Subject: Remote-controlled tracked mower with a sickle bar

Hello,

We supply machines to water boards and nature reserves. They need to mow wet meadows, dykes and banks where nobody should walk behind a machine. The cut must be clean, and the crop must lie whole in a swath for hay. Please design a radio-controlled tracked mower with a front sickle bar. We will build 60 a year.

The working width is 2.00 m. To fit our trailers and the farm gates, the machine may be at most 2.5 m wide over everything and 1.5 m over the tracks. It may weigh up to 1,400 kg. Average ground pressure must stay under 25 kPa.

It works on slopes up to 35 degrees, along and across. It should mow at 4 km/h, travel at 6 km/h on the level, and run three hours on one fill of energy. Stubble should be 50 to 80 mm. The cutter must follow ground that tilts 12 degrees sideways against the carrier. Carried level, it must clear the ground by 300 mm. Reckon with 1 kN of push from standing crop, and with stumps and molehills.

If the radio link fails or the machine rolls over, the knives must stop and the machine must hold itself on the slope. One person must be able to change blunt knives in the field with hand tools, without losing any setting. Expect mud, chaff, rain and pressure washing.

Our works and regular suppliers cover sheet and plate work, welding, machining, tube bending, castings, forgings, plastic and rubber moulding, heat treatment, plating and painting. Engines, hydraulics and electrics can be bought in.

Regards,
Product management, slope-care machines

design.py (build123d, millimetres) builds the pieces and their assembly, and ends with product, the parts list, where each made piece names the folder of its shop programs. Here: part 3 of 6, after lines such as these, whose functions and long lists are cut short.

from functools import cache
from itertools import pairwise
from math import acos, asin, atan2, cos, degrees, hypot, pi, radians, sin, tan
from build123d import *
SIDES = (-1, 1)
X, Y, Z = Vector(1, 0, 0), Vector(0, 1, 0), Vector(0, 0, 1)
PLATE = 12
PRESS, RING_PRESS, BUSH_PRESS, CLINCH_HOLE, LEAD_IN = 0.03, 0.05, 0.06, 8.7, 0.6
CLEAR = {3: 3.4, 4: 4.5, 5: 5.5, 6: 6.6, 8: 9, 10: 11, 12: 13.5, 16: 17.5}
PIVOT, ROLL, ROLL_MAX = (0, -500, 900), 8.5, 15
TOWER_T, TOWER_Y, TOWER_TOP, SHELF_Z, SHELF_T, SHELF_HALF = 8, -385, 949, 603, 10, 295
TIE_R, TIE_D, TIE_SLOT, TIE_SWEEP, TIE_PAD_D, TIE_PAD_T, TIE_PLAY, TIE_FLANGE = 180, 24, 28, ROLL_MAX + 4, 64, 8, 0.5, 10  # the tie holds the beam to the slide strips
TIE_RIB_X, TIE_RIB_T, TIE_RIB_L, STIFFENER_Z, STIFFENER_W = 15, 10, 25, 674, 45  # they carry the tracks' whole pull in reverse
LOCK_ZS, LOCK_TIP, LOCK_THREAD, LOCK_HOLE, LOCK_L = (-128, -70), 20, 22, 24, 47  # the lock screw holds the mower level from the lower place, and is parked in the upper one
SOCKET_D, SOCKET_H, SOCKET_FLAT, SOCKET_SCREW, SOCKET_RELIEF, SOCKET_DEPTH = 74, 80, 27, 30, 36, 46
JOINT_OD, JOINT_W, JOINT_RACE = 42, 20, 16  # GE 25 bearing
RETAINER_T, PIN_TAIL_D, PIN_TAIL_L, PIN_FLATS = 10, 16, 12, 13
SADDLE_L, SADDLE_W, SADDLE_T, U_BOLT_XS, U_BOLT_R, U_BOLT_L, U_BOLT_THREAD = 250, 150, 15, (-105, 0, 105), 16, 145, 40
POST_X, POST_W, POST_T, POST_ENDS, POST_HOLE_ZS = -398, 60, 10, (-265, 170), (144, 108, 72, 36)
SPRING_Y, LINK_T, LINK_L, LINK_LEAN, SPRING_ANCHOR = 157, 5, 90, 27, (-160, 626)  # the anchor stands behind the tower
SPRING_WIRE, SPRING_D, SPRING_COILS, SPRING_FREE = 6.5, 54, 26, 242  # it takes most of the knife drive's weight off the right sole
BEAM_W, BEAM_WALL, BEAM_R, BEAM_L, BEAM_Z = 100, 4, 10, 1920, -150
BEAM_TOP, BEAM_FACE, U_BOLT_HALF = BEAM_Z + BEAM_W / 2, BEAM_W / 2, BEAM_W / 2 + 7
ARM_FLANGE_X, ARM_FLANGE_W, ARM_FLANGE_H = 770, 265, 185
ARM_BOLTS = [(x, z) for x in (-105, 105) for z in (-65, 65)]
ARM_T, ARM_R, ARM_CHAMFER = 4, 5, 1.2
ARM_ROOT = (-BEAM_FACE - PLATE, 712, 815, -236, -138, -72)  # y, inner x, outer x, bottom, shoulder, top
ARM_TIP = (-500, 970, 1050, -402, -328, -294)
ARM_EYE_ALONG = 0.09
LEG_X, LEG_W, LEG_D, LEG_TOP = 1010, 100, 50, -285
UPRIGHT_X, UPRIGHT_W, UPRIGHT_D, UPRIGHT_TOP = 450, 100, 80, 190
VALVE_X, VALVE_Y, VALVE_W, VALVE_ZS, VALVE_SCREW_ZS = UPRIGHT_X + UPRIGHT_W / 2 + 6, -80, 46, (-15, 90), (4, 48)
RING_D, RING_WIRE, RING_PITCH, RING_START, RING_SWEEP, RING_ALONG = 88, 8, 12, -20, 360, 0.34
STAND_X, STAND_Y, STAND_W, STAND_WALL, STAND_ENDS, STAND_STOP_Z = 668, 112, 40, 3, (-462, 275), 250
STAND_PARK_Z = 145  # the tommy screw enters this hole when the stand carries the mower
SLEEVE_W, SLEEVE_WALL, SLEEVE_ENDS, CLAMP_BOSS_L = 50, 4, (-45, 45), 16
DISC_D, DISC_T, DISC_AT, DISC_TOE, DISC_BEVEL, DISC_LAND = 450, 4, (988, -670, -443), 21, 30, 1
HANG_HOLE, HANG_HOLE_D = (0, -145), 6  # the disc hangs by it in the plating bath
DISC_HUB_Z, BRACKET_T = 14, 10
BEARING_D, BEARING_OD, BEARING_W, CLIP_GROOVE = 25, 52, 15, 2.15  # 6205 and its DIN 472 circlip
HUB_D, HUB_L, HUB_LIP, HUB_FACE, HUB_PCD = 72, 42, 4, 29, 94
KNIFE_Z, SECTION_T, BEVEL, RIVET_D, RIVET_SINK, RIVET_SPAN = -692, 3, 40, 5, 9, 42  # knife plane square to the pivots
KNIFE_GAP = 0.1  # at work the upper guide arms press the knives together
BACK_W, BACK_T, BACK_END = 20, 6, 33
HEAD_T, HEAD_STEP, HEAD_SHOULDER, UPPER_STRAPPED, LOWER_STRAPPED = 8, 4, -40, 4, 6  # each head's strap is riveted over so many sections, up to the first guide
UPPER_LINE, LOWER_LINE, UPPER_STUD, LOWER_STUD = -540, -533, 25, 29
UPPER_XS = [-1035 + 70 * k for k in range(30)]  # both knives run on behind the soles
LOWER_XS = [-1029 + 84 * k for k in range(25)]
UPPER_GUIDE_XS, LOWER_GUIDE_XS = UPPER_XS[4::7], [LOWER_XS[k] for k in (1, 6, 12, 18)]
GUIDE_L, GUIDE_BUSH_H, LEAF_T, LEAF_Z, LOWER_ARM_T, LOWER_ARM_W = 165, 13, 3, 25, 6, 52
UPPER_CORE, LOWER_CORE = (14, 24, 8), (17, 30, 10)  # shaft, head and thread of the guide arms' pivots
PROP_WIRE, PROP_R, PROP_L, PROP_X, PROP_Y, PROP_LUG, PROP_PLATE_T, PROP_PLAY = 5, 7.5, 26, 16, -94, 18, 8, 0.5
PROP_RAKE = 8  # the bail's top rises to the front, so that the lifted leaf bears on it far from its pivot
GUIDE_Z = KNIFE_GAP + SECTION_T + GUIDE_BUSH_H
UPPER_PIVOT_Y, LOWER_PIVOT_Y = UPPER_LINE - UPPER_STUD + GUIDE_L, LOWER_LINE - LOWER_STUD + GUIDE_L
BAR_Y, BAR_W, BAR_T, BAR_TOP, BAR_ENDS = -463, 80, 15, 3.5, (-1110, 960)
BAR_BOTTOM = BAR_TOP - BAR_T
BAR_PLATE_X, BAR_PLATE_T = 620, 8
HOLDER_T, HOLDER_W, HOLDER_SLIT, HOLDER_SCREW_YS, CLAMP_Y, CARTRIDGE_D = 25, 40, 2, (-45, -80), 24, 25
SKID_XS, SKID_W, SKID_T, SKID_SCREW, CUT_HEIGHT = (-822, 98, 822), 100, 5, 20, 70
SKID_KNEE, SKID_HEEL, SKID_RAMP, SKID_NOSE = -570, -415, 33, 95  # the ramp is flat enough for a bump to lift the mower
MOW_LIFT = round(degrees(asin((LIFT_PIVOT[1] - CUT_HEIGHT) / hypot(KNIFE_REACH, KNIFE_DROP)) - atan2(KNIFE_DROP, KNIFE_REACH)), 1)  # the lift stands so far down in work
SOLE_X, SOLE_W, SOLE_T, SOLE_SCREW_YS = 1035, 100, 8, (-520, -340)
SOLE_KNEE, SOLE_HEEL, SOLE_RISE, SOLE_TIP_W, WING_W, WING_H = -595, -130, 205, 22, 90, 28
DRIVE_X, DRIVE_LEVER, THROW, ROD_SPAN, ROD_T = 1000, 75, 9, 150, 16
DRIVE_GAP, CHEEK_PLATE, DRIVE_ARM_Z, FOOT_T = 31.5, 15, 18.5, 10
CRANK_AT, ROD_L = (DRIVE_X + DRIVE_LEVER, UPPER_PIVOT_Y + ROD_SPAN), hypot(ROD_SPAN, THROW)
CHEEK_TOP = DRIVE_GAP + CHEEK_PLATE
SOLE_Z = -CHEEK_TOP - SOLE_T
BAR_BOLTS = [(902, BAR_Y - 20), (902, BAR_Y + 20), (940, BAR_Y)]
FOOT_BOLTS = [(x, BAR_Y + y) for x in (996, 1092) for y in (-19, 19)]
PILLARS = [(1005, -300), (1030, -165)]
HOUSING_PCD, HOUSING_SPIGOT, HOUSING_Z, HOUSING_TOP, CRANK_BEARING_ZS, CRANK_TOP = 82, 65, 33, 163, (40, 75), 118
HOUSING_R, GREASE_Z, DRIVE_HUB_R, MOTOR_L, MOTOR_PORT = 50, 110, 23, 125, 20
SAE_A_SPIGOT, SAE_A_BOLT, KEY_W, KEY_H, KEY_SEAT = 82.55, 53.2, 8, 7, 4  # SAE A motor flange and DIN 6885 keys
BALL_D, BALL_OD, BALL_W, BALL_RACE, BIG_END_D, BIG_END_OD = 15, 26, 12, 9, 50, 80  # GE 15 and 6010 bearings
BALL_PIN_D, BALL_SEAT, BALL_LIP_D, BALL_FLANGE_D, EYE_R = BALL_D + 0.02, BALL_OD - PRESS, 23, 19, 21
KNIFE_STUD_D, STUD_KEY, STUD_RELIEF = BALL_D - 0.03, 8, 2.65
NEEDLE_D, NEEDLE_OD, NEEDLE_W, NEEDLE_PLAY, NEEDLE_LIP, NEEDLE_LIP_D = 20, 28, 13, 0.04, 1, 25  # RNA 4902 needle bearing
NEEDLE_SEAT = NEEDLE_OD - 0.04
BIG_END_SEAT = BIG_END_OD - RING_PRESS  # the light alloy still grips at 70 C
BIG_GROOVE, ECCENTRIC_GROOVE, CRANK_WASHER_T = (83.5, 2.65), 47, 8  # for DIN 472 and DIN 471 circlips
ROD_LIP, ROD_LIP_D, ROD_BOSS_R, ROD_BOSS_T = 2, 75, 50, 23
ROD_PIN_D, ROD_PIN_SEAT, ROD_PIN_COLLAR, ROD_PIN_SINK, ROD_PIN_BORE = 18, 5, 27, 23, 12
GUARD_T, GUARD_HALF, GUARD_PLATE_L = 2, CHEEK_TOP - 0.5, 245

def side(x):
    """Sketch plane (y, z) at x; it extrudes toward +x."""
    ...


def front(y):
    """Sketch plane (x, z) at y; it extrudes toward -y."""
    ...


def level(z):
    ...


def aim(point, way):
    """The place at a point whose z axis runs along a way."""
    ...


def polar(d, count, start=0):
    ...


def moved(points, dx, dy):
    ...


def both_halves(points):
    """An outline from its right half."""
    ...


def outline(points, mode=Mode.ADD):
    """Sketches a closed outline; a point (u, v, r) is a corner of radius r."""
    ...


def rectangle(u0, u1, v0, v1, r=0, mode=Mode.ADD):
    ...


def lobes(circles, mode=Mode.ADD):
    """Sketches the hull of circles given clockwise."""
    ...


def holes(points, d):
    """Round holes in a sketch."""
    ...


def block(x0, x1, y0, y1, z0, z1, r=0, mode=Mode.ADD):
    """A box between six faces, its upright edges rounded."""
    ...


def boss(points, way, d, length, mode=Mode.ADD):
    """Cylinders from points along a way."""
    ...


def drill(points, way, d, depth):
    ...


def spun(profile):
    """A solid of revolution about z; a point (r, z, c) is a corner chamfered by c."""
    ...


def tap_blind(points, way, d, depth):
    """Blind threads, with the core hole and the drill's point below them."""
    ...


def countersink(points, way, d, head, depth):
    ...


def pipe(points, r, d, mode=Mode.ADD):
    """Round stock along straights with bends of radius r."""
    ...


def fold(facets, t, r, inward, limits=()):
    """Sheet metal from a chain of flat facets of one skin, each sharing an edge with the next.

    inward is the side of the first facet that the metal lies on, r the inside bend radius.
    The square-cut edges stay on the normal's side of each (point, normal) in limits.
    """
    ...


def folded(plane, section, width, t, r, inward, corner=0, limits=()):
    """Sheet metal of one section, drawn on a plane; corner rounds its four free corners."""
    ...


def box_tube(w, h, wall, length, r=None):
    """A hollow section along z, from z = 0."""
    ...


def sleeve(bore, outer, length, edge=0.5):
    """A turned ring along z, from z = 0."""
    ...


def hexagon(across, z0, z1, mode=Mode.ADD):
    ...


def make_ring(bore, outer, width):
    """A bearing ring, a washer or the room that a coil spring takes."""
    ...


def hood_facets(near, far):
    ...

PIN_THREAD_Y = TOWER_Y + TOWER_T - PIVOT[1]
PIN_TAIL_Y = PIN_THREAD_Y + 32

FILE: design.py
def make_pivot_pin():
    """z runs from the bearing's centre through the tower to an M20 thread. A spanner holds it by its tail while the nut is drawn."""
    r, end = PIN_TAIL_D / 2, PIN_TAIL_Y + PIN_TAIL_L
    with BuildPart() as p:
        add(spun([(0, -16), (15, -16, 1), (15, -JOINT_W / 2), (12.48, -JOINT_W / 2), (12.48, PIN_THREAD_Y - 8, 1), (8.2, PIN_THREAD_Y - 8), (8.2, PIN_THREAD_Y - 2),
                  (10, PIN_THREAD_Y - 2), (10, PIN_TAIL_Y - 2), (r, PIN_TAIL_Y), (r, end, 1), (0, end)]))
        for y in (-PIN_FLATS / 2 - r, PIN_FLATS / 2):
            block(-r, r, y, y + r, PIN_TAIL_Y + 1, end, mode=Mode.SUBTRACT)
    return p.part


def make_lock_screw():
    """z = 0 is its seat on the tower's back. It is turned by hand, or with a bar through its head."""
    tip, thread, front_face = LOCK_TIP / 2, LOCK_THREAD / 2, -TOWER_T - PLATE
    with BuildPart() as p:
        add(spun([(0, -LOCK_L), (tip, -LOCK_L, 2), (tip, front_face), (thread, front_face), (thread, 0), (17, 0), (17, 24, 1), (0, 24)]))
        drill([(-20, 0, 12)], X, 10, 40)
    return p.part


def make_pendulum_housing():
    half = SOCKET_H / 2
    with BuildPart() as p:
        add(spun([(0, -half), (40, -half, 1), (40, -18, 1), (SOCKET_D / 2, -18), (SOCKET_D / 2, half, 2), (0, half)]))
        block(-45, 45, SOCKET_FLAT, 45, -half, half, mode=Mode.SUBTRACT)
        countersink([(0, SOCKET_FLAT, 0)], -Y, JOINT_OD, JOINT_OD + 2 * LEAD_IN, SOCKET_FLAT + JOINT_RACE / 2)
        drill([(0, SOCKET_FLAT, 0)], -Y, SOCKET_RELIEF, SOCKET_DEPTH)
        tap_blind([(0, SOCKET_FLAT, s * SOCKET_SCREW) for s in SIDES], -Y, 10, 18)
        drill([(0, -SOCKET_D / 2, -14)], Y, 5, SOCKET_D / 2)  # drain
        drill([(0, 0, 0)], X, 6, SOCKET_D / 2)  # grease way
    return p.part


def make_bearing_retainer():
    with BuildPart() as p:
        add(spun([(18, JOINT_RACE / 2), (JOINT_OD / 2 - 0.1, JOINT_RACE / 2, 0.5), (JOINT_OD / 2 - 0.1, SOCKET_FLAT), (39, SOCKET_FLAT), (39, SOCKET_FLAT + RETAINER_T, 1), (18, SOCKET_FLAT + RETAINER_T)]))
        drill([(0, s * SOCKET_SCREW, SOCKET_FLAT) for s in SIDES], Z, CLEAR[10], RETAINER_T)
    return p.part


SADDLE_TOP = BEAM_TOP + SADDLE_T
LEG_KNEE, LEG_TOE = (36, -SOCKET_H / 2), (58, SADDLE_TOP)


def make_pendulum_legs():
    with BuildPart() as p:
        folded(front(25), both_halves([LEG_TOE, LEG_KNEE])[::-1], 66, 8, 10, X, limits=[((0, 0, SADDLE_TOP), Z)])
    return p.part


def make_pendulum_gusset():
    """It lies against a leg and the housing's collar."""
    toe, knee = Vector(LEG_TOE), Vector(LEG_KNEE)
    crook = toe + (knee - toe) * ((toe.X - 40) / (toe.X - knee.X))
    with BuildPart() as p:
        with BuildSketch(front(4)):
            outline([LEG_TOE, (88, SADDLE_TOP), (66, -50, 20), (66, -12, 14), (40, -12, 4), (crook.X, crook.Y)])
        extrude(amount=8)
    return p.part


def make_saddle():
    with BuildPart() as p:
        with BuildSketch(level(BEAM_TOP)):
            RectangleRounded(SADDLE_L, SADDLE_W, 12)
            holes([(x, s * U_BOLT_HALF) for x in U_BOLT_XS for s in SIDES], CLEAR[12])
        extrude(amount=SADDLE_T)
    return p.part


TIE_Y = BEAM_FACE + TIE_RIB_L + PLATE
TIE_L = PIN_THREAD_Y + TIE_PLAY + TIE_PAD_T - TIE_Y


def make_tie_plate():
    """It bridges two ribs on the beam's back, so that the tie pulls straight on the beam; the middle U-bolt passes between them."""
    half = TIE_RIB_X + TIE_RIB_T + 7
    with BuildPart() as p:
        with BuildSketch(front(TIE_Y)):
            rectangle(-half, half, -TIE_R - 28, BEAM_TOP - BEAM_R, 6)
            holes([(0, -TIE_R)], 12)
            holes([(0, LOCK_ZS[0])], LOCK_TIP + 0.5)
        extrude(amount=PLATE)
    return p.part


def make_tie_rib():
    """It spans the whole flat of the beam's wall, and so loads the beam's corners."""
    top, tip = BEAM_TOP - BEAM_R, BEAM_FACE + TIE_RIB_L
    with BuildPart() as p:
        with BuildSketch(side(0)):
            outline([(BEAM_FACE, top), (BEAM_FACE, BEAM_Z - BEAM_FACE + BEAM_R), (tip, -TIE_R - 24), (tip, top - 6)])
        extrude(amount=TIE_RIB_T)
    return p.part


def make_tie_bush():
    """z = 0 stands on the tie plate; it reaches through the tower's slot."""
    with BuildPart() as p:
        add(spun([(6.5, 0), (TIE_D / 2, 0, 1), (TIE_D / 2, TIE_L), (TIE_PAD_D / 2, TIE_L), (TIE_PAD_D / 2, TIE_L + TIE_FLANGE, 1), (6.5, TIE_L + TIE_FLANGE)]))
    return p.part


def make_tie_pad():
    """A thrust washer: it slides on the tower's back when the mower stands on its skids."""
    return sleeve(TIE_D + 0.25, TIE_PAD_D, TIE_PAD_T)


U_BOLT_PATH = [(0, y, z - BEAM_FACE - 6) for y, z in both_halves([(-U_BOLT_HALF, U_BOLT_L), (-U_BOLT_HALF, 0)])]


def make_u_bolt():
    """About the beam's centre, legs up."""
    with BuildPart() as p:
        pipe(U_BOLT_PATH, U_BOLT_R, 12)
    return p.part


def make_spring_post():
    with BuildPart() as p:
        with BuildSketch(front(BEAM_FACE + POST_T)):
            rectangle(-POST_W / 2, POST_W / 2, *POST_ENDS, 8)
            holes([(0, z) for z in (*POST_HOLE_ZS, BEAM_Z - U_BOLT_HALF, BEAM_Z + U_BOLT_HALF)], CLEAR[12])
        extrude(amount=POST_T)
    return p.part


def make_spring_spacer():
    return sleeve(13, 25, SPRING_Y - LINK_T / 2 - BEAM_FACE - POST_T)


def make_spring_link():
    with BuildPart() as p:
        with BuildSketch(front(LINK_T / 2)):
            lobes([(0, 0, 15), (0, -LINK_L, 14)])
            holes([(0, 0), (0, -LINK_L)], CLEAR[12])
        extrude(amount=LINK_T)
    return p.part


MOWER = Pos(PIVOT) * Rot(0, ROLL, 0)
CUTTER = MOWER * Pos(0, 0, KNIFE_Z)
LINK_AT = MOWER * Pos(POST_X, SPRING_Y, POST_HOLE_ZS[2]) * Rot(0, -LINK_LEAN, 0)
LINK_EYE, ANCHOR_EYE = (LINK_AT * Pos(0, 0, -LINK_L)).position, Vector(SPRING_ANCHOR[0], PIVOT[1] + SPRING_Y, SPRING_ANCHOR[1])
HOOK_SEAT = (LINK_EYE - ANCHOR_EYE).normalized() * ((CLEAR[12] - SPRING_WIRE) / 2 - 0.5)
SPRING_TOP, SPRING_FOOT = LINK_EYE - HOOK_SEAT, ANCHOR_EYE + HOOK_SEAT
SPRING_FITTED = round((SPRING_TOP - SPRING_FOOT).length, 1)


def make_balance_spring():
    return make_ring(SPRING_D - 2 * SPRING_WIRE, SPRING_D, SPRING_FITTED)


# ---------------------------------------------------------------- Portal


def make_beam():
    with BuildPart() as p:
        add(box_tube(BEAM_W, BEAM_W, BEAM_WALL, BEAM_L, BEAM_R))
    return p.part


def make_beam_cap():
    with BuildPart() as p:
        with BuildSketch():
            RectangleRounded(BEAM_W - 4, BEAM_W - 4, BEAM_R - 2)
            holes([(0, -38)], 6)  # vent
        extrude(amount=4)
    return p.part


def make_arm_flange():
    with BuildPart() as p:
        with BuildSketch(front(0)):
            RectangleRounded(ARM_FLANGE_W, ARM_FLANGE_H, 16)
            holes(ARM_BOLTS, CLEAR[16])
            holes([(s * 55, 70) for s in SIDES], PLATE)
        extrude(amount=PLATE)
    return p.part


def arm_section(s, y, inner, outer, bottom, shoulder, top):
    """Clockwise from the inner lower edge: side, chamfer, top, outer side."""
    return [(s * x, y, z) for x, z in ((inner, bottom), (inner, shoulder), (inner + (top - shoulder) / ARM_CHAMFER, top), (outer, top), (outer, bottom))]


ARM_LIMITS = [((0, ARM_ROOT[0], 0), -Y), ((0, ARM_TIP[0], 0), Y)]


def arm_shell(s):
    with BuildPart() as p:
        fold(hood_facets(arm_section(s, *ARM_ROOT)[:4], arm_section(s, *ARM_TIP)[:4]), ARM_T, ARM_R, X * s, ARM_LIMITS)
    return p.part


def arm_pan(s):
    """The arm's outer side and floor, set in against the shell's inside."""
    sections = [arm_section(s, *end) for end in (ARM_ROOT, ARM_TIP)]
    run = Vector(sections[1][0]) - Vector(sections[0][0])
    down = X.cross(Vector(sections[1][3]) - Vector(sections[0][3])).normalized()
    outward = Z.cross(run).normalized() * s
    inside = [(Vector(sections[0][3]) + down * ARM_T, down), (Vector(sections[0][0]) + outward * ARM_T, outward)]
    with BuildPart() as p:
        fold(hood_facets(*[[*section[3:], section[0]] for section in sections]), ARM_T, ARM_R, X * -s, ARM_LIMITS + inside)
    return p.part


def make_left_arm_shell():
    return arm_shell(-1)


def make_right_arm_shell():
    return arm_shell(1)


def make_left_arm_pan():
    return arm_pan(-1)


def make_right_arm_pan():
    return arm_pan(1)


def arm_eye_place(s):
    """On the underside of an arm, by its inner edge."""
    root, tip = (Vector(arm_section(s, *end)[0]) for end in (ARM_ROOT, ARM_TIP))
    run = tip - root
    return MOWER * Plane(root + run * ARM_EYE_ALONG + X * s * 22, x_dir=X, z_dir=(0, run.Y, run.Z)).location


def make_arm_eye():
    with BuildPart() as p:
        with BuildSketch():
            outline(both_halves([(13, 0), (10, -22, 9)]))
            holes([(0, -12)], 8)
        extrude(amount=5)
    return p.part


LEG_Y, LEG_BOTTOM = ARM_TIP[0] - LEG_D / 2, KNIFE_Z + CHEEK_TOP + FOOT_T


def make_leg():
    return box_tube(LEG_W, LEG_D, BEAM_WALL, LEG_TOP - LEG_BOTTOM)


def make_leg_cap():
    with BuildPart() as p:
        with BuildSketch():
            RectangleRounded(LEG_W - 4, LEG_D - 4, 6)
        extrude(amount=4)
    return p.part


def make_leg_foot():
    """Its front edge leaves the knife pin free to be drawn."""
    with BuildPart() as p:
        with BuildSketch(level(-FOOT_T / 2)):
            outline([(952, -554, 4), (1072, -554, 8), (1112, -510, 8), (1112, -425, 8), (975, -425, 8), (952, -490, 8)])
            holes(FOOT_BOLTS, CLEAR[12])
            holes([(LEG_X, LEG_Y)], 14)  # drain
        extrude(amount=FOOT_T)
    return p.part


def disc_place(s):
    """At the middle of a disc's inner face, z pointing out and x to the rear."""
    toe = radians(DISC_TOE)
    return MOWER * Plane((s * DISC_AT[0], *DISC_AT[1:]), x_dir=(-s * sin(toe), cos(toe), 0), z_dir=(s * cos(toe), sin(toe), 0)).location


BRACKET_Z = DISC_HUB_Z + HUB_FACE - BRACKET_T


def circlip_groove(z):
    """The DIN 472 groove beside a 6205's outer ring, as profile points from the top down to z."""
    return [(BEARING_OD / 2, z + CLIP_GROOVE), (27.5, z + CLIP_GROOVE), (27.5, z), (BEARING_OD / 2, z)]


def make_hub():
    """Carries a disc on two 6205 bearings."""
    with BuildPart() as p:
        add(spun([(23, 0), (HUB_D / 2, 0, 1), (HUB_D / 2, HUB_FACE), (58, HUB_FACE, 1), (58, HUB_L, 1), (BEARING_OD / 2, HUB_L, 1),
                  *circlip_groove(HUB_LIP + 2 * BEARING_W), (BEARING_OD / 2, HUB_LIP), (23, HUB_LIP)]))
        drill([(x, y, HUB_L) for x, y in polar(HUB_PCD, 4, 45)], -Z, 10, HUB_L - HUB_FACE)
    return p.part


def make_disc_bracket():
    reach = (ARM_TIP[0] - LEG_D - DISC_AT[1] - (BRACKET_Z + BRACKET_T) * sin(radians(DISC_TOE))) / cos(radians(DISC_TOE))
    with BuildPart() as p:
        with BuildSketch():
            outline([(reach, -85), (reach, 85), (-64, 62, 40), (-64, -62, 40)])
            holes([(0, 0)], HUB_D + 0.4)
            holes(polar(HUB_PCD, 4, 45), CLEAR[10])
        extrude(amount=BRACKET_T)
    return p.part


def make_disc():
    with BuildPart() as p:
        with BuildSketch():
            Circle(DISC_D / 2)
            holes([(0, 0)], 22.3)
            holes([HANG_HOLE], HANG_HOLE_D)
        extrude(amount=DISC_T)
        rim, rise = DISC_D / 2, DISC_T - DISC_LAND
        add(spun([(rim - rise / tan(radians(DISC_BEVEL)), 0), (rim, 0), (rim, rise)]), mode=Mode.SUBTRACT)
    return p.part


SPINDLE_END = DISC_HUB_Z + HUB_LIP + 2 * BEARING_W


def make_disc_spindle():
    seat = DISC_HUB_Z + HUB_LIP
    with BuildPart() as p:
        add(spun([(6, 0.5), (11, 0.5, 0.5), (11, DISC_T), (29, DISC_T, 0.5), (29, 11, 1), (16, 11), (16, seat), (BEARING_D / 2, seat), (BEARING_D / 2, SPINDLE_END - 0.3, 1), (6, SPINDLE_END - 0.3)]))
    return p.part


def make_upright():
    return box_tube(UPRIGHT_W, UPRIGHT_D, BEAM_WALL, UPRIGHT_TOP - BEAM_TOP)


def make_upright_cap():
    half, top = UPRIGHT_D / 2 + 3, UPRIGHT_TOP + 6
    with BuildPart() as p:
        folded(side(-57), [(-half, 115), (-half, top), (half, top), (half, 115)], 114, 3, 3, Y, corner=5)
        drill([(x, -half, z) for x in (-38, 38) for z in (130, 172)], Y, 5, 3)
    return p.part


def make_lamp_plate():
    with BuildPart() as p:
        with BuildSketch(front(UPRIGHT_D / 2 + 7)):
            rectangle(-85, 85, 102, 172, 8)
            holes([(x, z) for x in (-73, 73) for z in (116, 158)], CLEAR[6])
        extrude(amount=4)
    return p.part

def make_valve_bracket():
    with BuildPart() as p:
        with BuildSketch(side(VALVE_X - 6)):
            rectangle(VALVE_Y - 22, 20, -22, 66, 8)
            holes([(VALVE_Y, z) for z in VALVE_SCREW_ZS], CLEAR[8])
        extrude(amount=6)
    return p.part


VALVE_MID, VALVE_PORT_Z, VALVE_INLET_ZS = VALVE_W / 2, VALVE_ZS[1] - 20, (60, 20)


def make_flow_valve():
    """Flow limiter with relief valve; x = 0 is its mounting face."""
    with BuildPart() as p:
        block(0, VALVE_W, -26, 26, *VALVE_ZS, 3)
        boss([(VALVE_MID, 0, VALVE_ZS[1])], Z, 20, 10)
        boss([(VALVE_MID, 0, VALVE_ZS[1])], Z, 10, 36)
        boss([(VALVE_MID, -26, 20)], -Y, 30, 8)
        boss([(VALVE_W, 8, VALVE_PORT_Z)], X, 22, 40)
        boss([(VALVE_MID, 26, z) for z in VALVE_INLET_ZS], Y, 26, 30)
        drill([(0, 0, z) for z in VALVE_SCREW_ZS], X, CLEAR[8], VALVE_W)
        drill([(VALVE_MID, -26, VALVE_PORT_Z)], Y, 22, 16)
        drill([(VALVE_MID, 0, VALVE_ZS[0])], Z, 22, 12)
    return p.part


def hose_end(path, ferrule):
    """A screwed-in hose end: stud, nut, bent stem and crimped ferrule. z = 0 is the port's face."""
    end, way = Vector(path[-1]), (Vector(path[-1]) - Vector(path[-2])).normalized()
    with BuildPart() as p:
        boss([(0, 0, -11)], Z, 22, 11)
        hexagon(27, 0, 12)
        pipe(path, 18, 17)
        boss([end], way, 29, ferrule)
        if path[1][2] > 60:
            hexagon(27, 22, 40)
            boss([(0, 0, 40)], Z, 22, 35)
            hexagon(27, 72, 90)
    return p.part


FEED_PATH = [(0, 0, 10), (0, 0, 34), (28, -22, 34)]
RETURN_PATH = [(0, 0, 10), (0, 0, 122), (48, 0, 122)]


def make_feed_elbow():
    return hose_end(FEED_PATH, 42)


def make_return_elbow():
    return hose_end(RETURN_PATH, 40)


def ring_place():
    """The hose ring stands square on the right arm's chamfer."""
    root, tip = [[Vector(q) for q in arm_section(1, *end)[1:3]] for end in (ARM_ROOT, ARM_TIP)]
    start, end = (root[0] + root[1] * 3) / 4, (tip[0] + tip[1] * 3) / 4
    normal = (end - start).cross(root[1] - root[0]).normalized()
    normal = normal if normal.Z > 0 else -normal
    return MOWER * Plane(start + (end - start) * RING_ALONG + normal * (RING_D + RING_WIRE) / 2, x_dir=-normal, z_dir=end - start).location * Rot(0, 0, RING_START)


def make_hose_ring():
    """A pigtail, so that a hose can be wound in."""
    path = Helix(RING_PITCH, RING_PITCH * RING_SWEEP / 360, RING_D / 2)
    with BuildPart() as p:
        with BuildSketch(Plane(path @ 0, z_dir=path % 0)):
            Circle(RING_WIRE / 2)
        sweep(path=path, is_frenet=True)
    return p.part


def make_stand():
    with BuildPart() as p:
        add(Pos(0, 0, STAND_ENDS[0]) * box_tube(STAND_W, STAND_W, STAND_WALL, STAND_ENDS[1] - STAND_ENDS[0]))
        drill([(-STAND_W / 2, 0, STAND_STOP_Z)], X, CLEAR[8], STAND_W)
        drill([(0, STAND_W / 2, STAND_PARK_Z)], -Y, CLEAR[12], STAND_WALL)
    return p.part


def make_stand_foot():
    with BuildPart() as p:
        with BuildSketch():
            RectangleRounded(72, 72, 10)
            holes([(0, 0)], 10)
        extrude(amount=-5)
    return p.part


def make_stand_plug():
    with BuildPart() as p:
        block(-STAND_W / 2, STAND_W / 2, -STAND_W / 2, STAND_W / 2, 0, 6, 6)
        block(-17, 17, -17, 17, -14, 0, 3)
    return p.part


def make_stand_sleeve():
    with BuildPart() as p:
        add(Pos(0, 0, SLEEVE_ENDS[0]) * box_tube(SLEEVE_W, SLEEVE_W, SLEEVE_WALL, SLEEVE_ENDS[1] - SLEEVE_ENDS[0]))
        drill([(0, 0, 0)], Y, CLEAR[12], SLEEVE_W / 2)
    return p.part


def make_sleeve_pad():
    with BuildPart() as p:
        block(-15, 15, BEAM_FACE + PLATE, STAND_Y - SLEEVE_W / 2, -35, 35)
    return p.part


def make_clamp_boss():
    return sleeve(12, 25, CLAMP_BOSS_L, edge=1)


def make_stand_screw():
    """z = 0 is its tip."""
    with BuildPart() as p:
        add(spun([(0, 0), (6, 0, 1.5), (6, 34), (9, 34), (9, 52, 1), (0, 52)]))
        boss([(-35, 0, 44)], X, 8, 70)
    return p.part


# ---------------------------------------------------------------- Cutter

RIVET_HOLE, STUD_SHANK, GUIDE_BORE, GUIDE_SEAT = RIVET_D + 0.1, 6, 10, 14
STUD_D, STUD_H = GUIDE_BORE - 0.08, 9
UPPER_EDGE, LOWER_EDGE = [(31, -11), (8, -71)], [(31, -17), (8, -78)]


def bevel_lines(edge, run_out):
    """Both cutting edges, drawn on past the tip and by run_out past the root, the metal to their left."""
    root, tip = map(Vector, edge)
    way = (tip - root).normalized()
    start, end = root - way * run_out, tip + way * 5
    return [[(end.X, end.Y), (start.X, start.Y)], [(-start.X, start.Y), (-end.X, end.Y)]]


def knife_section(half, edge, run_out, stud):
    """About the middle of its rivet line; z = 0 is the shearing face."""
    with BuildPart() as p:
        with BuildSketch():
            outline(both_halves(half))
            holes([(0, -stud)], STUD_SHANK)
        extrude(amount=SECTION_T)
        countersink([(s * RIVET_SPAN / 2, 0, 0) for s in SIDES], Z, RIVET_HOLE, RIVET_SINK, SECTION_T)
        for start, end in (map(Vector, line) for line in bevel_lines(edge, run_out)):
            into = Z.cross(end - start).normalized() * (SECTION_T / tan(radians(BEVEL)))
            wedge = Face(Wire.make_polygon([start, start + into + Z * SECTION_T, start - into + Z * SECTION_T, start - into]))
            add(Solid.extrude(wedge, end - start), mode=Mode.SUBTRACT)
    return p.part


UPPER_RUN_OUT, LOWER_RUN_OUT = 12, 0


def make_upper_section():
    return knife_section([(31, 10, 9), *UPPER_EDGE], UPPER_EDGE, UPPER_RUN_OUT, UPPER_STUD)


def make_lower_section():
    return knife_section([(35, 10, 8), (41.75, -21, 2), *LOWER_EDGE], LOWER_EDGE, LOWER_RUN_OUT, LOWER_STUD)


def rivet_xs(section_xs):
    return [x + s * RIVET_SPAN / 2 for x in section_xs for s in SIDES]


def knife_back(section_xs):
    """Along x, centred on the rivet line."""
    with BuildPart() as p:
        block(section_xs[0] - BACK_END, section_xs[-1] + BACK_END, -BACK_W / 2, BACK_W / 2, -BACK_T / 2, BACK_T / 2)
        drill([(x, 0, BACK_T / 2) for x in rivet_xs(section_xs)], -Z, RIVET_HOLE, BACK_T)
    return p.part


def make_upper_knife_back():
    return knife_back(UPPER_XS)


def make_lower_knife_back():
    return knife_back(LOWER_XS)


HEAD_Y, HEAD_LEDGE = UPPER_PIVOT_Y - GUIDE_L, -BACK_W / 2 - 0.5


def knife_head(line, section_xs, outward):
    """x = 0 is the pin, z = 0 lies on the knife back. The long strap takes the moment of the pin's offset; in front of the back it is thicker, for the pin's thread.

    Its rivets are sunk, since the drive arm swings over them.
    """
    reach, half, rivets = HEAD_Y - line, BACK_W / 2, [x - DRIVE_X for x in rivet_xs(section_xs)]
    tail, end = rivets[0] - half, rivets[-1] + half
    corners = [(tail, half, 6), (end, half, 6), (end, reach - 15, 14), (-12, reach - 15, 14), (-55, -half - 6, 40), (tail, -half, 6)]
    with BuildPart() as p:
        with BuildSketch(level(-HEAD_STEP)):
            outline([(outward * x, y, r) for x, y, r in corners])
            holes([(0, reach)], 12)
        extrude(amount=HEAD_STEP + HEAD_T)
        block(*sorted(outward * x for x in (tail, HEAD_SHOULDER)), reach - 15, half, -HEAD_STEP, 0, mode=Mode.SUBTRACT)
        block(*sorted(outward * x for x in (tail, end)), HEAD_LEDGE, half, -HEAD_STEP, 0, mode=Mode.SUBTRACT)
        countersink([(outward * x, 0, HEAD_T) for x in rivets], -Z, RIVET_HOLE, RIVET_SINK, HEAD_T)
    return p.part


def make_upper_knife_head():
    return knife_head(UPPER_LINE, UPPER_XS[-UPPER_STRAPPED:], 1)


def make_lower_knife_head():
    return knife_head(LOWER_LINE, LOWER_XS[-LOWER_STRAPPED:], -1)


HEAD_TOP = KNIFE_GAP / 2 + SECTION_T + BACK_T + HEAD_T
BALL_Z = DRIVE_ARM_Z + PLATE / 2
BALL_FLANGE_T = BALL_Z - BALL_W / 2 - HEAD_TOP


def make_end_washer():
    return make_ring(13, 32, 4)


def make_crank_washer():
    return make_ring(10.5, 32, CRANK_WASHER_T)


def make_ball_spacer():
    """It lines the ball for the upper knife's pin. Its flange, faced to suit, sets the knife's height at the drive."""
    r = BALL_PIN_D / 2
    with BuildPart() as p:
        add(spun([(6.1, 0), (BALL_FLANGE_D / 2, 0), (BALL_FLANGE_D / 2, BALL_FLANGE_T), (r, BALL_FLANGE_T), (r, BALL_FLANGE_T + BALL_W - 0.1, 0.4), (6.1, BALL_FLANGE_T + BALL_W - 0.1)]))
    return p.part


KNIFE_STUD_END = BALL_FLANGE_T + BALL_W


def make_knife_stud():
    """z = 0 is drawn tight onto the lower knife's head. It slips into its ball from above, so that the knife lifts out with the mower on the ground."""
    r, thread, core = KNIFE_STUD_D / 2, 0.5 - HEAD_T - HEAD_STEP, STUD_KEY / 2
    with BuildPart() as p:
        add(spun([(0, thread), (6, thread, 1), (6, -STUD_RELIEF), (4.8, -STUD_RELIEF), (4.8, 0), (BALL_FLANGE_D / 2, 0), (BALL_FLANGE_D / 2, BALL_FLANGE_T), (r, BALL_FLANGE_T), (r, KNIFE_STUD_END, 1),
                  (core, KNIFE_STUD_END), (core, KNIFE_STUD_END - STUD_KEY - 1), (0, KNIFE_STUD_END - STUD_KEY - 1 - 0.6 * core)]))
        hexagon(STUD_KEY, KNIFE_STUD_END - STUD_KEY, KNIFE_STUD_END, Mode.SUBTRACT)
    return p.part


def make_carrier_stud():
    """Only a short land at its foot bears in the bush, so that a guide arm can't tip the knife."""
    shank, land, tip = (STUD_SHANK + PRESS) / 2, SECTION_T + 3, STUD_D / 2 - 0.6
    with BuildPart() as p:
        add(spun([(0, 0.2), (shank, 0.2, 0.3), (shank, SECTION_T), (STUD_D / 2, SECTION_T), (STUD_D / 2, land), (tip, land + 0.6), (tip, SECTION_T + STUD_H, 1), (0, SECTION_T + STUD_H)]))
    return p.part


def make_guide_bush():
    """z = 0 is the shoulder under the arm."""
    bore, seat = GUIDE_BORE / 2, (GUIDE_SEAT + PRESS) / 2
    with BuildPart() as p:
        add(spun([(bore, -GUIDE_BUSH_H, 0.5), (10, -GUIDE_BUSH_H, 0.5), (10, 0), (seat, 0), (seat, LOWER_ARM_T, 0.5), (0, LOWER_ARM_T), (0, 0.6 * bore), (bore, 0)]))
    return p.part


def guide_facets(stations):
    """A strip through stations (y, z, half width), its two ends rounded."""
    ends = (0, len(stations) - 1)
    rails = [[(s * half, y, z, 0.8 * half * (k in ends)) for s in SIDES] for k, (y, z, half) in enumerate(stations)]
    return [[*a, *reversed(b)] for a, b in pairwise(rails)]


def make_upper_guide_arm():
    """A leaf spring about its pivot."""
    with BuildPart() as p:
        fold(guide_facets([(18, LEAF_Z, 18), (-112, LEAF_Z, 15), (-138, GUIDE_Z, 14), (-GUIDE_L - 14, GUIDE_Z, 14)]), LEAF_T, 15, Z)
        drill([(0, 0, LEAF_Z)], Z, CLEAR[8], LEAF_T)
        drill([(0, -GUIDE_L, GUIDE_Z)], Z, GUIDE_SEAT, LEAF_T)
    return p.part


def make_helper_leaf():
    with BuildPart() as p:
        with BuildSketch(level(LEAF_Z + LEAF_T)):
            lobes([(0, 0, 17), (0, -75, 8)])
            holes([(0, 0)], CLEAR[8])
        extrude(amount=LEAF_T)
    return p.part


def make_lower_guide_arm():
    """It crosses the bar, dives behind the knives and holds the lower one from below. Hardened, it springs back from the mower's whole weight on its tip."""
    dive, under = -112, -GUIDE_Z - LOWER_ARM_T
    with BuildPart() as p:
        fold(guide_facets([(22, GUIDE_Z, LOWER_ARM_W / 2), (dive, GUIDE_Z, 14), (dive, under, 14), (-GUIDE_L - 14, under, 14)]), LOWER_ARM_T, 2 * LOWER_ARM_T, Z)
        drill([(0, 0, GUIDE_Z)], Z, CLEAR[LOWER_CORE[2]], LOWER_ARM_T)
        drill([(0, -GUIDE_L, under)], Z, GUIDE_SEAT, LOWER_ARM_T)
    return p.part


PROP_HALF, PROP_GROOVE = (PROP_LUG + 2 * PROP_PLAY) / 2 + PROP_R, (PROP_WIRE + PROP_PLAY, PROP_WIRE + PROP_PLAY / 2)
PROP_REAR_L = PROP_L - 2 * PROP_HALF * tan(radians(PROP_RAKE))
PROP_PATH = [(x, y, 0) for x, y in ((0, 2.5), (0, PROP_HALF), (PROP_REAR_L, PROP_HALF), (PROP_L, -PROP_HALF), (0, -PROP_HALF), (0, -2.5))]


def make_arm_prop():
    """A bail that lies on the bar. Stood up past centre under an upper arm that has been levered off its stud, it holds the arm clear while the knives are changed."""
    with BuildPart() as p:
        pipe(PROP_PATH, PROP_R, PROP_WIRE)
    return p.part


def make_prop_plate():
    """About the guide's pivot; z = 0 lies on the bar. The bail hinges in the groove under its lug."""
    half, tip, nose, heel, (width, depth) = PROP_X - 4, PROP_X + 8, PROP_Y - PROP_LUG / 2, PROP_Y + PROP_LUG / 2, PROP_GROOVE
    with BuildPart() as p:
        with BuildSketch():
            outline([(-half, HOLDER_SCREW_YS[0] + half, 6), (-half, nose, 6), (tip, nose, 2), (tip, heel, 2), (half, heel), (half, HOLDER_SCREW_YS[0] + half, 6)])
            holes([(0, y) for y in HOLDER_SCREW_YS], CLEAR[10])
        extrude(amount=PROP_PLATE_T)
        block(PROP_X - width / 2, PROP_X + width / 2, nose, heel, 0, depth, mode=Mode.SUBTRACT)
    return p.part


def make_guide_holder():
    """About its pivot; z = 0 lies under the bar."""
    half = HOLDER_W / 2
    with BuildPart() as p:
        with BuildSketch(level(-HOLDER_T)):
            outline(both_halves([(half, 36, 5), (half, -98, 14)]))
            holes([(0, 0)], CARTRIDGE_D)
            holes([(0, y) for y in HOLDER_SCREW_YS], 10)
            rectangle(-HOLDER_SLIT / 2, HOLDER_SLIT / 2, 0, 40, mode=Mode.SUBTRACT)
        extrude(amount=HOLDER_T)
        drill([(half, CLAMP_Y, -HOLDER_T / 2)], -X, CLEAR[8], half)
        drill([(0, CLAMP_Y, -HOLDER_T / 2)], -X, 8, half)
    return p.part


def make_pivot_sleeve(shaft):
    """The outer part of a guide arm's pivot; z = 0 is the arm's seat."""
    bore = shaft / 2 + 0.05
    with BuildPart() as p:
        add(spun([(bore, -56), (CARTRIDGE_D / 2, -56, 0.5), (CARTRIDGE_D / 2, -3.1, 0.5), (bore, -3.1)]))
    return p.part


def make_pivot_core(shaft, head, thread):
    r = shaft / 2
    with BuildPart() as p:
        add(spun([(0, -59), (r + 3, -59), (r + 3, -56.1), (r, -56.1), (r, -3), (head / 2, -3), (head / 2, 0), (thread / 2, 0), (thread / 2, -18), (0, -18)]))
    return p.part


GUIDES = [(x, UPPER_PIVOT_Y) for x in UPPER_GUIDE_XS] + [(x, LOWER_PIVOT_Y) for x in LOWER_GUIDE_XS]
HOLDER_SCREWS = [(x, y + v) for x, y in GUIDES for v in HOLDER_SCREW_YS]
SKID_SCREWS = [(x, BAR_Y + s * SKID_SCREW) for x in SKID_XS for s in SIDES]
LEFT_FOOT_BOLTS = [(-x, y) for x, y in FOOT_BOLTS]


def make_bar():
    with BuildPart() as p:
        block(*BAR_ENDS, BAR_Y - BAR_W / 2, BAR_Y + BAR_W / 2, BAR_BOTTOM, BAR_TOP)
        drill([(*q, BAR_TOP) for q in HOLDER_SCREWS + SKID_SCREWS], -Z, CLEAR[10], BAR_T)
        drill([(*q, BAR_TOP) for q in BAR_BOLTS + LEFT_FOOT_BOLTS], -Z, CLEAR[12], BAR_T)
        drill([(BAR_PLATE_X, BAR_Y, BAR_TOP)], -Z, 10, BAR_T)
    return p.part


def make_bar_plate():
    with BuildPart() as p:
        with BuildSketch():
            RectangleRounded(110, BAR_W - 10, 8)
            holes([(0, 0)], CLEAR[10])
        extrude(amount=BAR_PLATE_T)
    return p.part


def ground(y):
    """Where the ground lies under the cutter in work."""
    return (UPPER_LINE - y) * tan(radians(MOW_LIFT)) - CUT_HEIGHT


def make_skid():
    """Its sole lies flat on the ground in work."""
    knee, heel, ramp = (SKID_KNEE, ground(SKID_KNEE)), (SKID_HEEL, ground(SKID_HEEL)), radians(SKID_RAMP + MOW_LIFT)
    section = [(knee[0] - SKID_NOSE * cos(ramp), knee[1] + SKID_NOSE * sin(ramp)), knee, heel, (heel[0] + 45, heel[1] + 22)]
    with BuildPart() as p:
        folded(side(-SKID_W / 2), section, SKID_W, SKID_T, 13, Z, corner=18)
    return p.part


SKID_BLOCK_W, SKID_SEAT = 30, ground(BAR_Y) + SKID_T / cos(radians(MOW_LIFT))


def make_skid_block():
    """Its foot is mitred to the skid's slope."""
    with BuildPart() as p:
        block(-SKID_BLOCK_W / 2, SKID_BLOCK_W / 2, BAR_Y - BAR_W / 2, BAR_Y + BAR_W / 2, 2 * SKID_SEAT, BAR_BOTTOM)
        split(bisect_by=Plane(Pos(0, BAR_Y, SKID_SEAT) * Rot(-MOW_LIFT, 0, 0)))
        tap_blind([(0, BAR_Y + s * SKID_SCREW, BAR_BOTTOM) for s in SIDES], -Z, 10, 18)
    return p.part


def sole(s, tip):
    """Its nose rises at 45 degrees outside the disc; the corners of the tip are (x outward, rise, radius)."""
    knee, heel = [[(s * u * SOLE_W / 2, y, SOLE_Z) for u in SIDES] for y in (SOLE_KNEE, SOLE_HEEL)]
    nose = [(s * x, SOLE_KNEE - rise, SOLE_Z + rise, *r) for x, rise, *r in tip]
    tail = [(s * u * SOLE_W / 2, SOLE_HEEL + 70, SOLE_Z + 30, 20) for u in SIDES]
    with BuildPart() as p:
        fold([[*knee[::-1], *nose], [*knee, *heel[::-1]], [*heel, *tail[::-1]]], SOLE_T, 25, Z)
        countersink([(0, y, SOLE_Z) for y in SOLE_SCREW_YS], Z, CLEAR[8], 18.5, SOLE_T)
    return p.part


def make_left_sole():
    return sole(-1, [(SOLE_W / 2 - SOLE_TIP_W, SOLE_RISE, 6), (SOLE_W / 2, SOLE_RISE, 10)])


def make_right_sole():
    """Its wing turns standing crop away from the knife drive."""
    inner, top = SOLE_W / 2 - SOLE_TIP_W, SOLE_RISE + 50
    return sole(1, [(inner, SOLE_RISE), (inner + 18, top, 6), (inner + WING_W, top, 5), (inner + WING_W, top - WING_H, 5), (SOLE_W / 2 + 18, top - WING_H, 6), (SOLE_W / 2, SOLE_RISE - 20)])


def make_shoe():
    with BuildPart() as p:
        with BuildSketch(level(-CHEEK_TOP)):
            outline([(BAR_ENDS[0], -540, 15), (-975, -540, 15), (-975, -315, 15), (-1080, -315, 15), (BAR_ENDS[0], -400, 15)])
            holes(LEFT_FOOT_BOLTS, 12)
            holes([(-SOLE_X, y) for y in SOLE_SCREW_YS], 8)
        extrude(amount=CHEEK_PLATE)
    return p.part


def riser(x0, x1, bolts):
    with BuildPart() as p:
        block(x0, x1, BAR_Y - BAR_W / 2, BAR_Y + BAR_W / 2, -DRIVE_GAP, BAR_BOTTOM)
        drill([(*q, BAR_BOTTOM) for q in bolts], -Z, CLEAR[12], DRIVE_GAP)
    return p.part


def make_shoe_riser():
    return riser(BAR_ENDS[0], -978, LEFT_FOOT_BOLTS)


def make_drive_riser():
    return riser(882, BAR_ENDS[1], BAR_BOLTS)


def make_shoe_pillar():
    return sleeve(13, 22, CHEEK_TOP - BAR_TOP)


# ---------------------------------------------------------------- Knife drive

DRIVE_PIVOT, DRIVE_PIVOT_D, DRIVE_BUSH_D = (DRIVE_X, UPPER_PIVOT_Y), 19.9, 25  # pressing closes the bush's bore of 20 by 0.05
CHEEK_BOLTS = [*PILLARS, DRIVE_PIVOT]
DRIVE_TAIL = [(1138, -510, 10), (1138, -142, 12), (1008, -142, 12), (964, -410, 20)]


def along_tail(k, share):
    """A place on the k-th straight of the drive's outline, z pointing out."""
    a, b = (Vector(p[:2]) for p in DRIVE_TAIL[k:k + 2])
    return aim(a + (b - a) * share, (b - a).cross(Z))


GUARD_SEATS, PLATE_SEATS = [[Pos(0, 0, s * (CHEEK_TOP - CHEEK_PLATE / 2)) * along_tail(*at) for s in SIDES for at in places] for places in (((0, 0.1), (1, 0.3)), ((2, 0.14), (2, 0.78)))]


def guard_threads(s):
    for seat in GUARD_SEATS + PLATE_SEATS:
        if s * seat.position.Z > 0:
            tap_blind([seat.position], -seat.z_axis.direction, 6, 12)


def make_drive_base():
    with BuildPart() as p:
        with BuildSketch(level(-CHEEK_TOP)):
            outline([(880, -505, 10), (985, -540, 15), (1112, -540, 15), *DRIVE_TAIL, (880, -420, 10)])
            holes(BAR_BOLTS + CHEEK_BOLTS + FOOT_BOLTS[2:], 12)
            holes([(SOLE_X, y) for y in SOLE_SCREW_YS], 8)
            holes([CRANK_AT], 44)
        extrude(amount=CHEEK_PLATE)
        guard_threads(-1)
    return p.part


def make_drive_cheek():
    with BuildPart() as p:
        with BuildSketch(level(DRIVE_GAP)):
            outline([(975, -510, 10), *DRIVE_TAIL])
            holes(CHEEK_BOLTS + FOOT_BOLTS[2:], CLEAR[12])
            holes(FOOT_BOLTS[:2], 12)
            holes([CRANK_AT], HOUSING_SPIGOT + 0.4)
            holes(moved(polar(HOUSING_PCD, 4, 45), *CRANK_AT), CLEAR[8])
        extrude(amount=CHEEK_PLATE)
        guard_threads(1)
    return p.part


def make_drive_guard():
    """It closes the gap between base and cheek outside and behind; the front stays open for the arms and the grease gun."""
    with BuildPart() as p:
        folded(level(-GUARD_HALF), [tuple(along_tail(0, 0.03).position)[:2], *(q[:2] for q in DRIVE_TAIL[1:3])], 2 * GUARD_HALF, GUARD_T, 3, X, corner=5)
        for seat in GUARD_SEATS:
            drill([seat.position], seat.z_axis.direction, CLEAR[6], GUARD_T)
    return p.part


def make_guard_plate():
    """It closes that gap toward the crop."""
    with BuildPart() as p:
        with BuildSketch():
            rectangle(-GUARD_PLATE_L, -1, -GUARD_HALF, GUARD_HALF, 5)
            holes([(along_tail(2, 0).inverse() * seat).position for seat in PLATE_SEATS], CLEAR[6])
        extrude(amount=GUARD_T)
    return p.part


def make_drive_pillar():
    return sleeve(13, 22, 2 * DRIVE_GAP)


def make_drive_pivot():
    return sleeve(12.5, DRIVE_PIVOT_D, 2 * DRIVE_GAP)


def ring_seat(at, lip_d, seat_d, levels, groove=None):
    """A bearing's seat with a lip to stop on, a lead-in and perhaps a circlip groove; levels are the lower face, the lip, the ring's top and the upper face."""
    (low, lip, ring, top), r = levels, seat_d / 2
    notch = [(r, ring), (groove[0] / 2, ring), (groove[0] / 2, ring + groove[1]), (r, ring + groove[1])] if groove else []
    add(Pos(*at) * spun([(0, low), (lip_d / 2, low), (lip_d / 2, lip), (r, lip), *notch, (r, top - LEAD_IN), (r + LEAD_IN, top), (0, top)]), mode=Mode.SUBTRACT)


BALL_LEVELS = (-PLATE / 2, -BALL_RACE / 2, BALL_RACE / 2, PLATE / 2)
ROD_PIN_LEVELS = (-PLATE / 2, PLATE / 2 - ROD_PIN_SEAT, PLATE / 2, PLATE / 2)


def drive_arm(s):
    """A bell crank about its pivot, z toward the knives: the long arm works the knife, the rod works the short one."""
    with BuildPart() as p:
        with BuildSketch(level(-PLATE / 2)):
            lobes([(0, 0, DRIVE_HUB_R), (0, -GUIDE_L, EYE_R)])
            lobes([(0, 0, DRIVE_HUB_R), (s * DRIVE_LEVER, 0, 19)])
            outline([(0, 0), (s * 55, 0), (0, -70)][::s])
            holes([(0, 0)], DRIVE_BUSH_D)
        extrude(amount=PLATE)
        ring_seat((0, -GUIDE_L), BALL_LIP_D, BALL_SEAT, BALL_LEVELS)
        ring_seat((s * DRIVE_LEVER, 0), CLEAR[10], ROD_PIN_D, ROD_PIN_LEVELS)
        countersink([(s * DRIVE_LEVER, 0, -PLATE / 2)], Z, CLEAR[10], ROD_PIN_SINK, PLATE)
        drill([(0, 0, 0)], X * -s, 6, DRIVE_HUB_R)  # grease ways
        drill([(0, -GUIDE_L, 0)], X * s, 6, EYE_R + 1)
    return p.part


def make_upper_drive_arm():
    return drive_arm(-1)


def make_lower_drive_arm():
    return drive_arm(1)


def make_drive_bush():
    r = (DRIVE_BUSH_D + BUSH_PRESS) / 2
    with BuildPart() as p:
        add(spun([(10, 0.1, 0.5), (16, 0.1, 0.5), (16, DRIVE_ARM_Z), (r, DRIVE_ARM_Z), (r, DRIVE_GAP - 0.15, 0.5), (10, DRIVE_GAP - 0.15, 0.5)]))
        drill([(-r, 0, BALL_Z)], X, 3, 2 * r)
    return p.part


ROD_Z, BIG_END_Z = 1 + ROD_T / 2, 1 + ROD_LIP


NEEDLE_Z = 1 + NEEDLE_LIP
JOURNAL = (NEEDLE_Z - 0.5, NEEDLE_Z + NEEDLE_W + 0.5)
ROD_PIN_TOP, ROD_PIN_THREAD_Z = DRIVE_ARM_Z + ROD_PIN_SEAT - 0.5, JOURNAL[1] - 2


def make_rod_pin():
    """The needles run on its hard journal. A sunk screw, which the cheek or the base shuts in, draws its collar tight onto the arm; its spigot takes the shear."""
    r, collar, spigot, bore, (low, high) = NEEDLE_D / 2, ROD_PIN_COLLAR / 2, (ROD_PIN_D + PRESS) / 2, ROD_PIN_BORE / 2, JOURNAL
    with BuildPart() as p:
        add(spun([(bore, low), (r, low, 0.8), (r, high), (collar, high), (collar, DRIVE_ARM_Z), (spigot, DRIVE_ARM_Z), (spigot, ROD_PIN_TOP, 0.4), (5, ROD_PIN_TOP),
                  (5, ROD_PIN_THREAD_Z), (bore, ROD_PIN_THREAD_Z - 0.6)]))
    return p.part


NEEDLE_LEVELS = [z - ROD_T / 2 for z in (0, NEEDLE_LIP, NEEDLE_LIP + NEEDLE_W, ROD_T)]
BIG_END_LEVELS = [z - ROD_T / 2 for z in (0, ROD_LIP, ROD_LIP + ROD_T, ROD_BOSS_T)]


def make_rod():
    """About its big end. That bearing lies between a lip and a circlip, the small end's between a lip and the pin's collar."""
    with BuildPart() as p:
        with BuildSketch(level(-ROD_T / 2)):
            Circle(ROD_BOSS_R)
            lobes([(0, 0, 26), (0, -ROD_L, EYE_R)])
            fillet(vertices().filter_by(lambda v: -48 < v.Y < -30), 20)
        extrude(amount=ROD_T)
        with BuildSketch(level(ROD_T / 2)):
            Circle(ROD_BOSS_R)
        extrude(amount=ROD_BOSS_T - ROD_T)
        ring_seat((0, 0), ROD_LIP_D, BIG_END_SEAT, BIG_END_LEVELS, BIG_GROOVE)
        ring_seat((0, -ROD_L), NEEDLE_LIP_D, NEEDLE_SEAT, NEEDLE_LEVELS)
        drill([(0, -ROD_L, 0)], -Y, 6, EYE_R)  # grease way
    return p.part


def make_eccentric():
    """About the crank's axis; its keyway lies square to the throw, so that it serves either way up."""
    r, clip = (BIG_END_D + 0.01) / 2, BIG_END_Z + ROD_T
    with BuildPart() as p:
        with Locations((THROW, 0, 0)):
            add(spun([(0, 0), (27.5, 0), (27.5, BIG_END_Z), (r, BIG_END_Z), (r, clip), (ECCENTRIC_GROOVE / 2, clip), (ECCENTRIC_GROOVE / 2, clip + CLIP_GROOVE),
                      (r, clip + CLIP_GROOVE), (r, CRANK_END, LEAD_IN), (0, CRANK_END)]))
        drill([(0, 0, 0)], Z, BEARING_D, CRANK_END)
        block(-KEY_W / 2, KEY_W / 2, 0, KEYWAY_TOP, 0, CRANK_END, mode=Mode.SUBTRACT)
    return p.part


KEYWAY_TOP = BEARING_D / 2 - KEY_SEAT + KEY_H + 0.3
CRANK_END, CRANK_CLIP_Z = 1 + ROD_BOSS_T, CRANK_BEARING_ZS[1] + BEARING_W
ECCENTRIC_KEY, COUPLING_KEY = (0, 40), (CRANK_TOP - 13, 22)  # middle and length


def make_crankshaft():
    r, slip = BEARING_D / 2, BEARING_D / 2 - 0.02
    with BuildPart() as p:
        add(spun([(0, 0.3 - CRANK_END), (slip, 0.3 - CRANK_END, 1), (slip, CRANK_END), (16, CRANK_END), (16, CRANK_BEARING_ZS[0]), (r, CRANK_BEARING_ZS[0]), (r, CRANK_CLIP_Z),
                  (11.95, CRANK_CLIP_Z), (11.95, CRANK_CLIP_Z + 1.3), (slip, CRANK_CLIP_Z + 1.3), (slip, CRANK_TOP, 1), (0, CRANK_TOP)]))
        tap_blind([(0, 0, 0.3 - CRANK_END)], Z, 10, 20)
        with BuildSketch(front(r)):
            for z, length in (ECCENTRIC_KEY, COUPLING_KEY):
                with Locations((0, z)):
                    SlotOverall(length, KEY_W, rotation=90)
        extrude(amount=KEY_SEAT, mode=Mode.SUBTRACT)
    return p.part


def make_key(length):
    with BuildPart() as p:
        with BuildSketch(front(BEARING_D / 2 - KEY_SEAT + KEY_H)):
            SlotOverall(length - 0.1, KEY_W - 0.03, rotation=90)  # h9
        extrude(amount=KEY_H)
    return p.part


def make_crank_housing():
    with BuildPart() as p:
        add(spun([(BEARING_OD / 2, HOUSING_Z, 0.5), (HOUSING_SPIGOT / 2, HOUSING_Z, 1), (HOUSING_SPIGOT / 2, CHEEK_TOP), (HOUSING_R, CHEEK_TOP, 1), (HOUSING_R, HOUSING_TOP - 38), (64, HOUSING_TOP - 24),
                  (64, HOUSING_TOP, 1), (SAE_A_SPIGOT / 2 + 0.03, HOUSING_TOP, 1), (SAE_A_SPIGOT / 2 + 0.03, HOUSING_TOP - 8), (30, HOUSING_TOP - 8), (30, CRANK_CLIP_Z + 10),
                  (23.5, CRANK_CLIP_Z + 6), (23.5, CRANK_CLIP_Z), (BEARING_OD / 2, CRANK_CLIP_Z), *circlip_groove(CRANK_BEARING_ZS[0] - CLIP_GROOVE)]))
        tap_blind([(*q, CHEEK_TOP) for q in polar(HOUSING_PCD, 4, 45)], Z, 8, 18)
        tap_blind([(0, s * SAE_A_BOLT, HOUSING_TOP) for s in SIDES], -Z, 12, 18)
        drill([(0, 0, GREASE_Z)], -X, 6, HOUSING_R)
    return p.part


SPACER_L = CRANK_BEARING_ZS[1] - CRANK_BEARING_ZS[0] - BEARING_W


def make_inner_spacer():
    return sleeve(BEARING_D + 0.2, 32, SPACER_L)


def make_outer_spacer():
    return sleeve(46, BEARING_OD - 0.2, SPACER_L)


COUPLING_Z, COUPLING_L = CRANK_CLIP_Z + 1.2, 65


def make_coupling():
    with BuildPart() as p:
        add(sleeve(BEARING_D, 44, COUPLING_L, edge=1))
        block(-KEY_W / 2, KEY_W / 2, 0, KEYWAY_TOP, 0, COUPLING_L, mode=Mode.SUBTRACT)
    return p.part
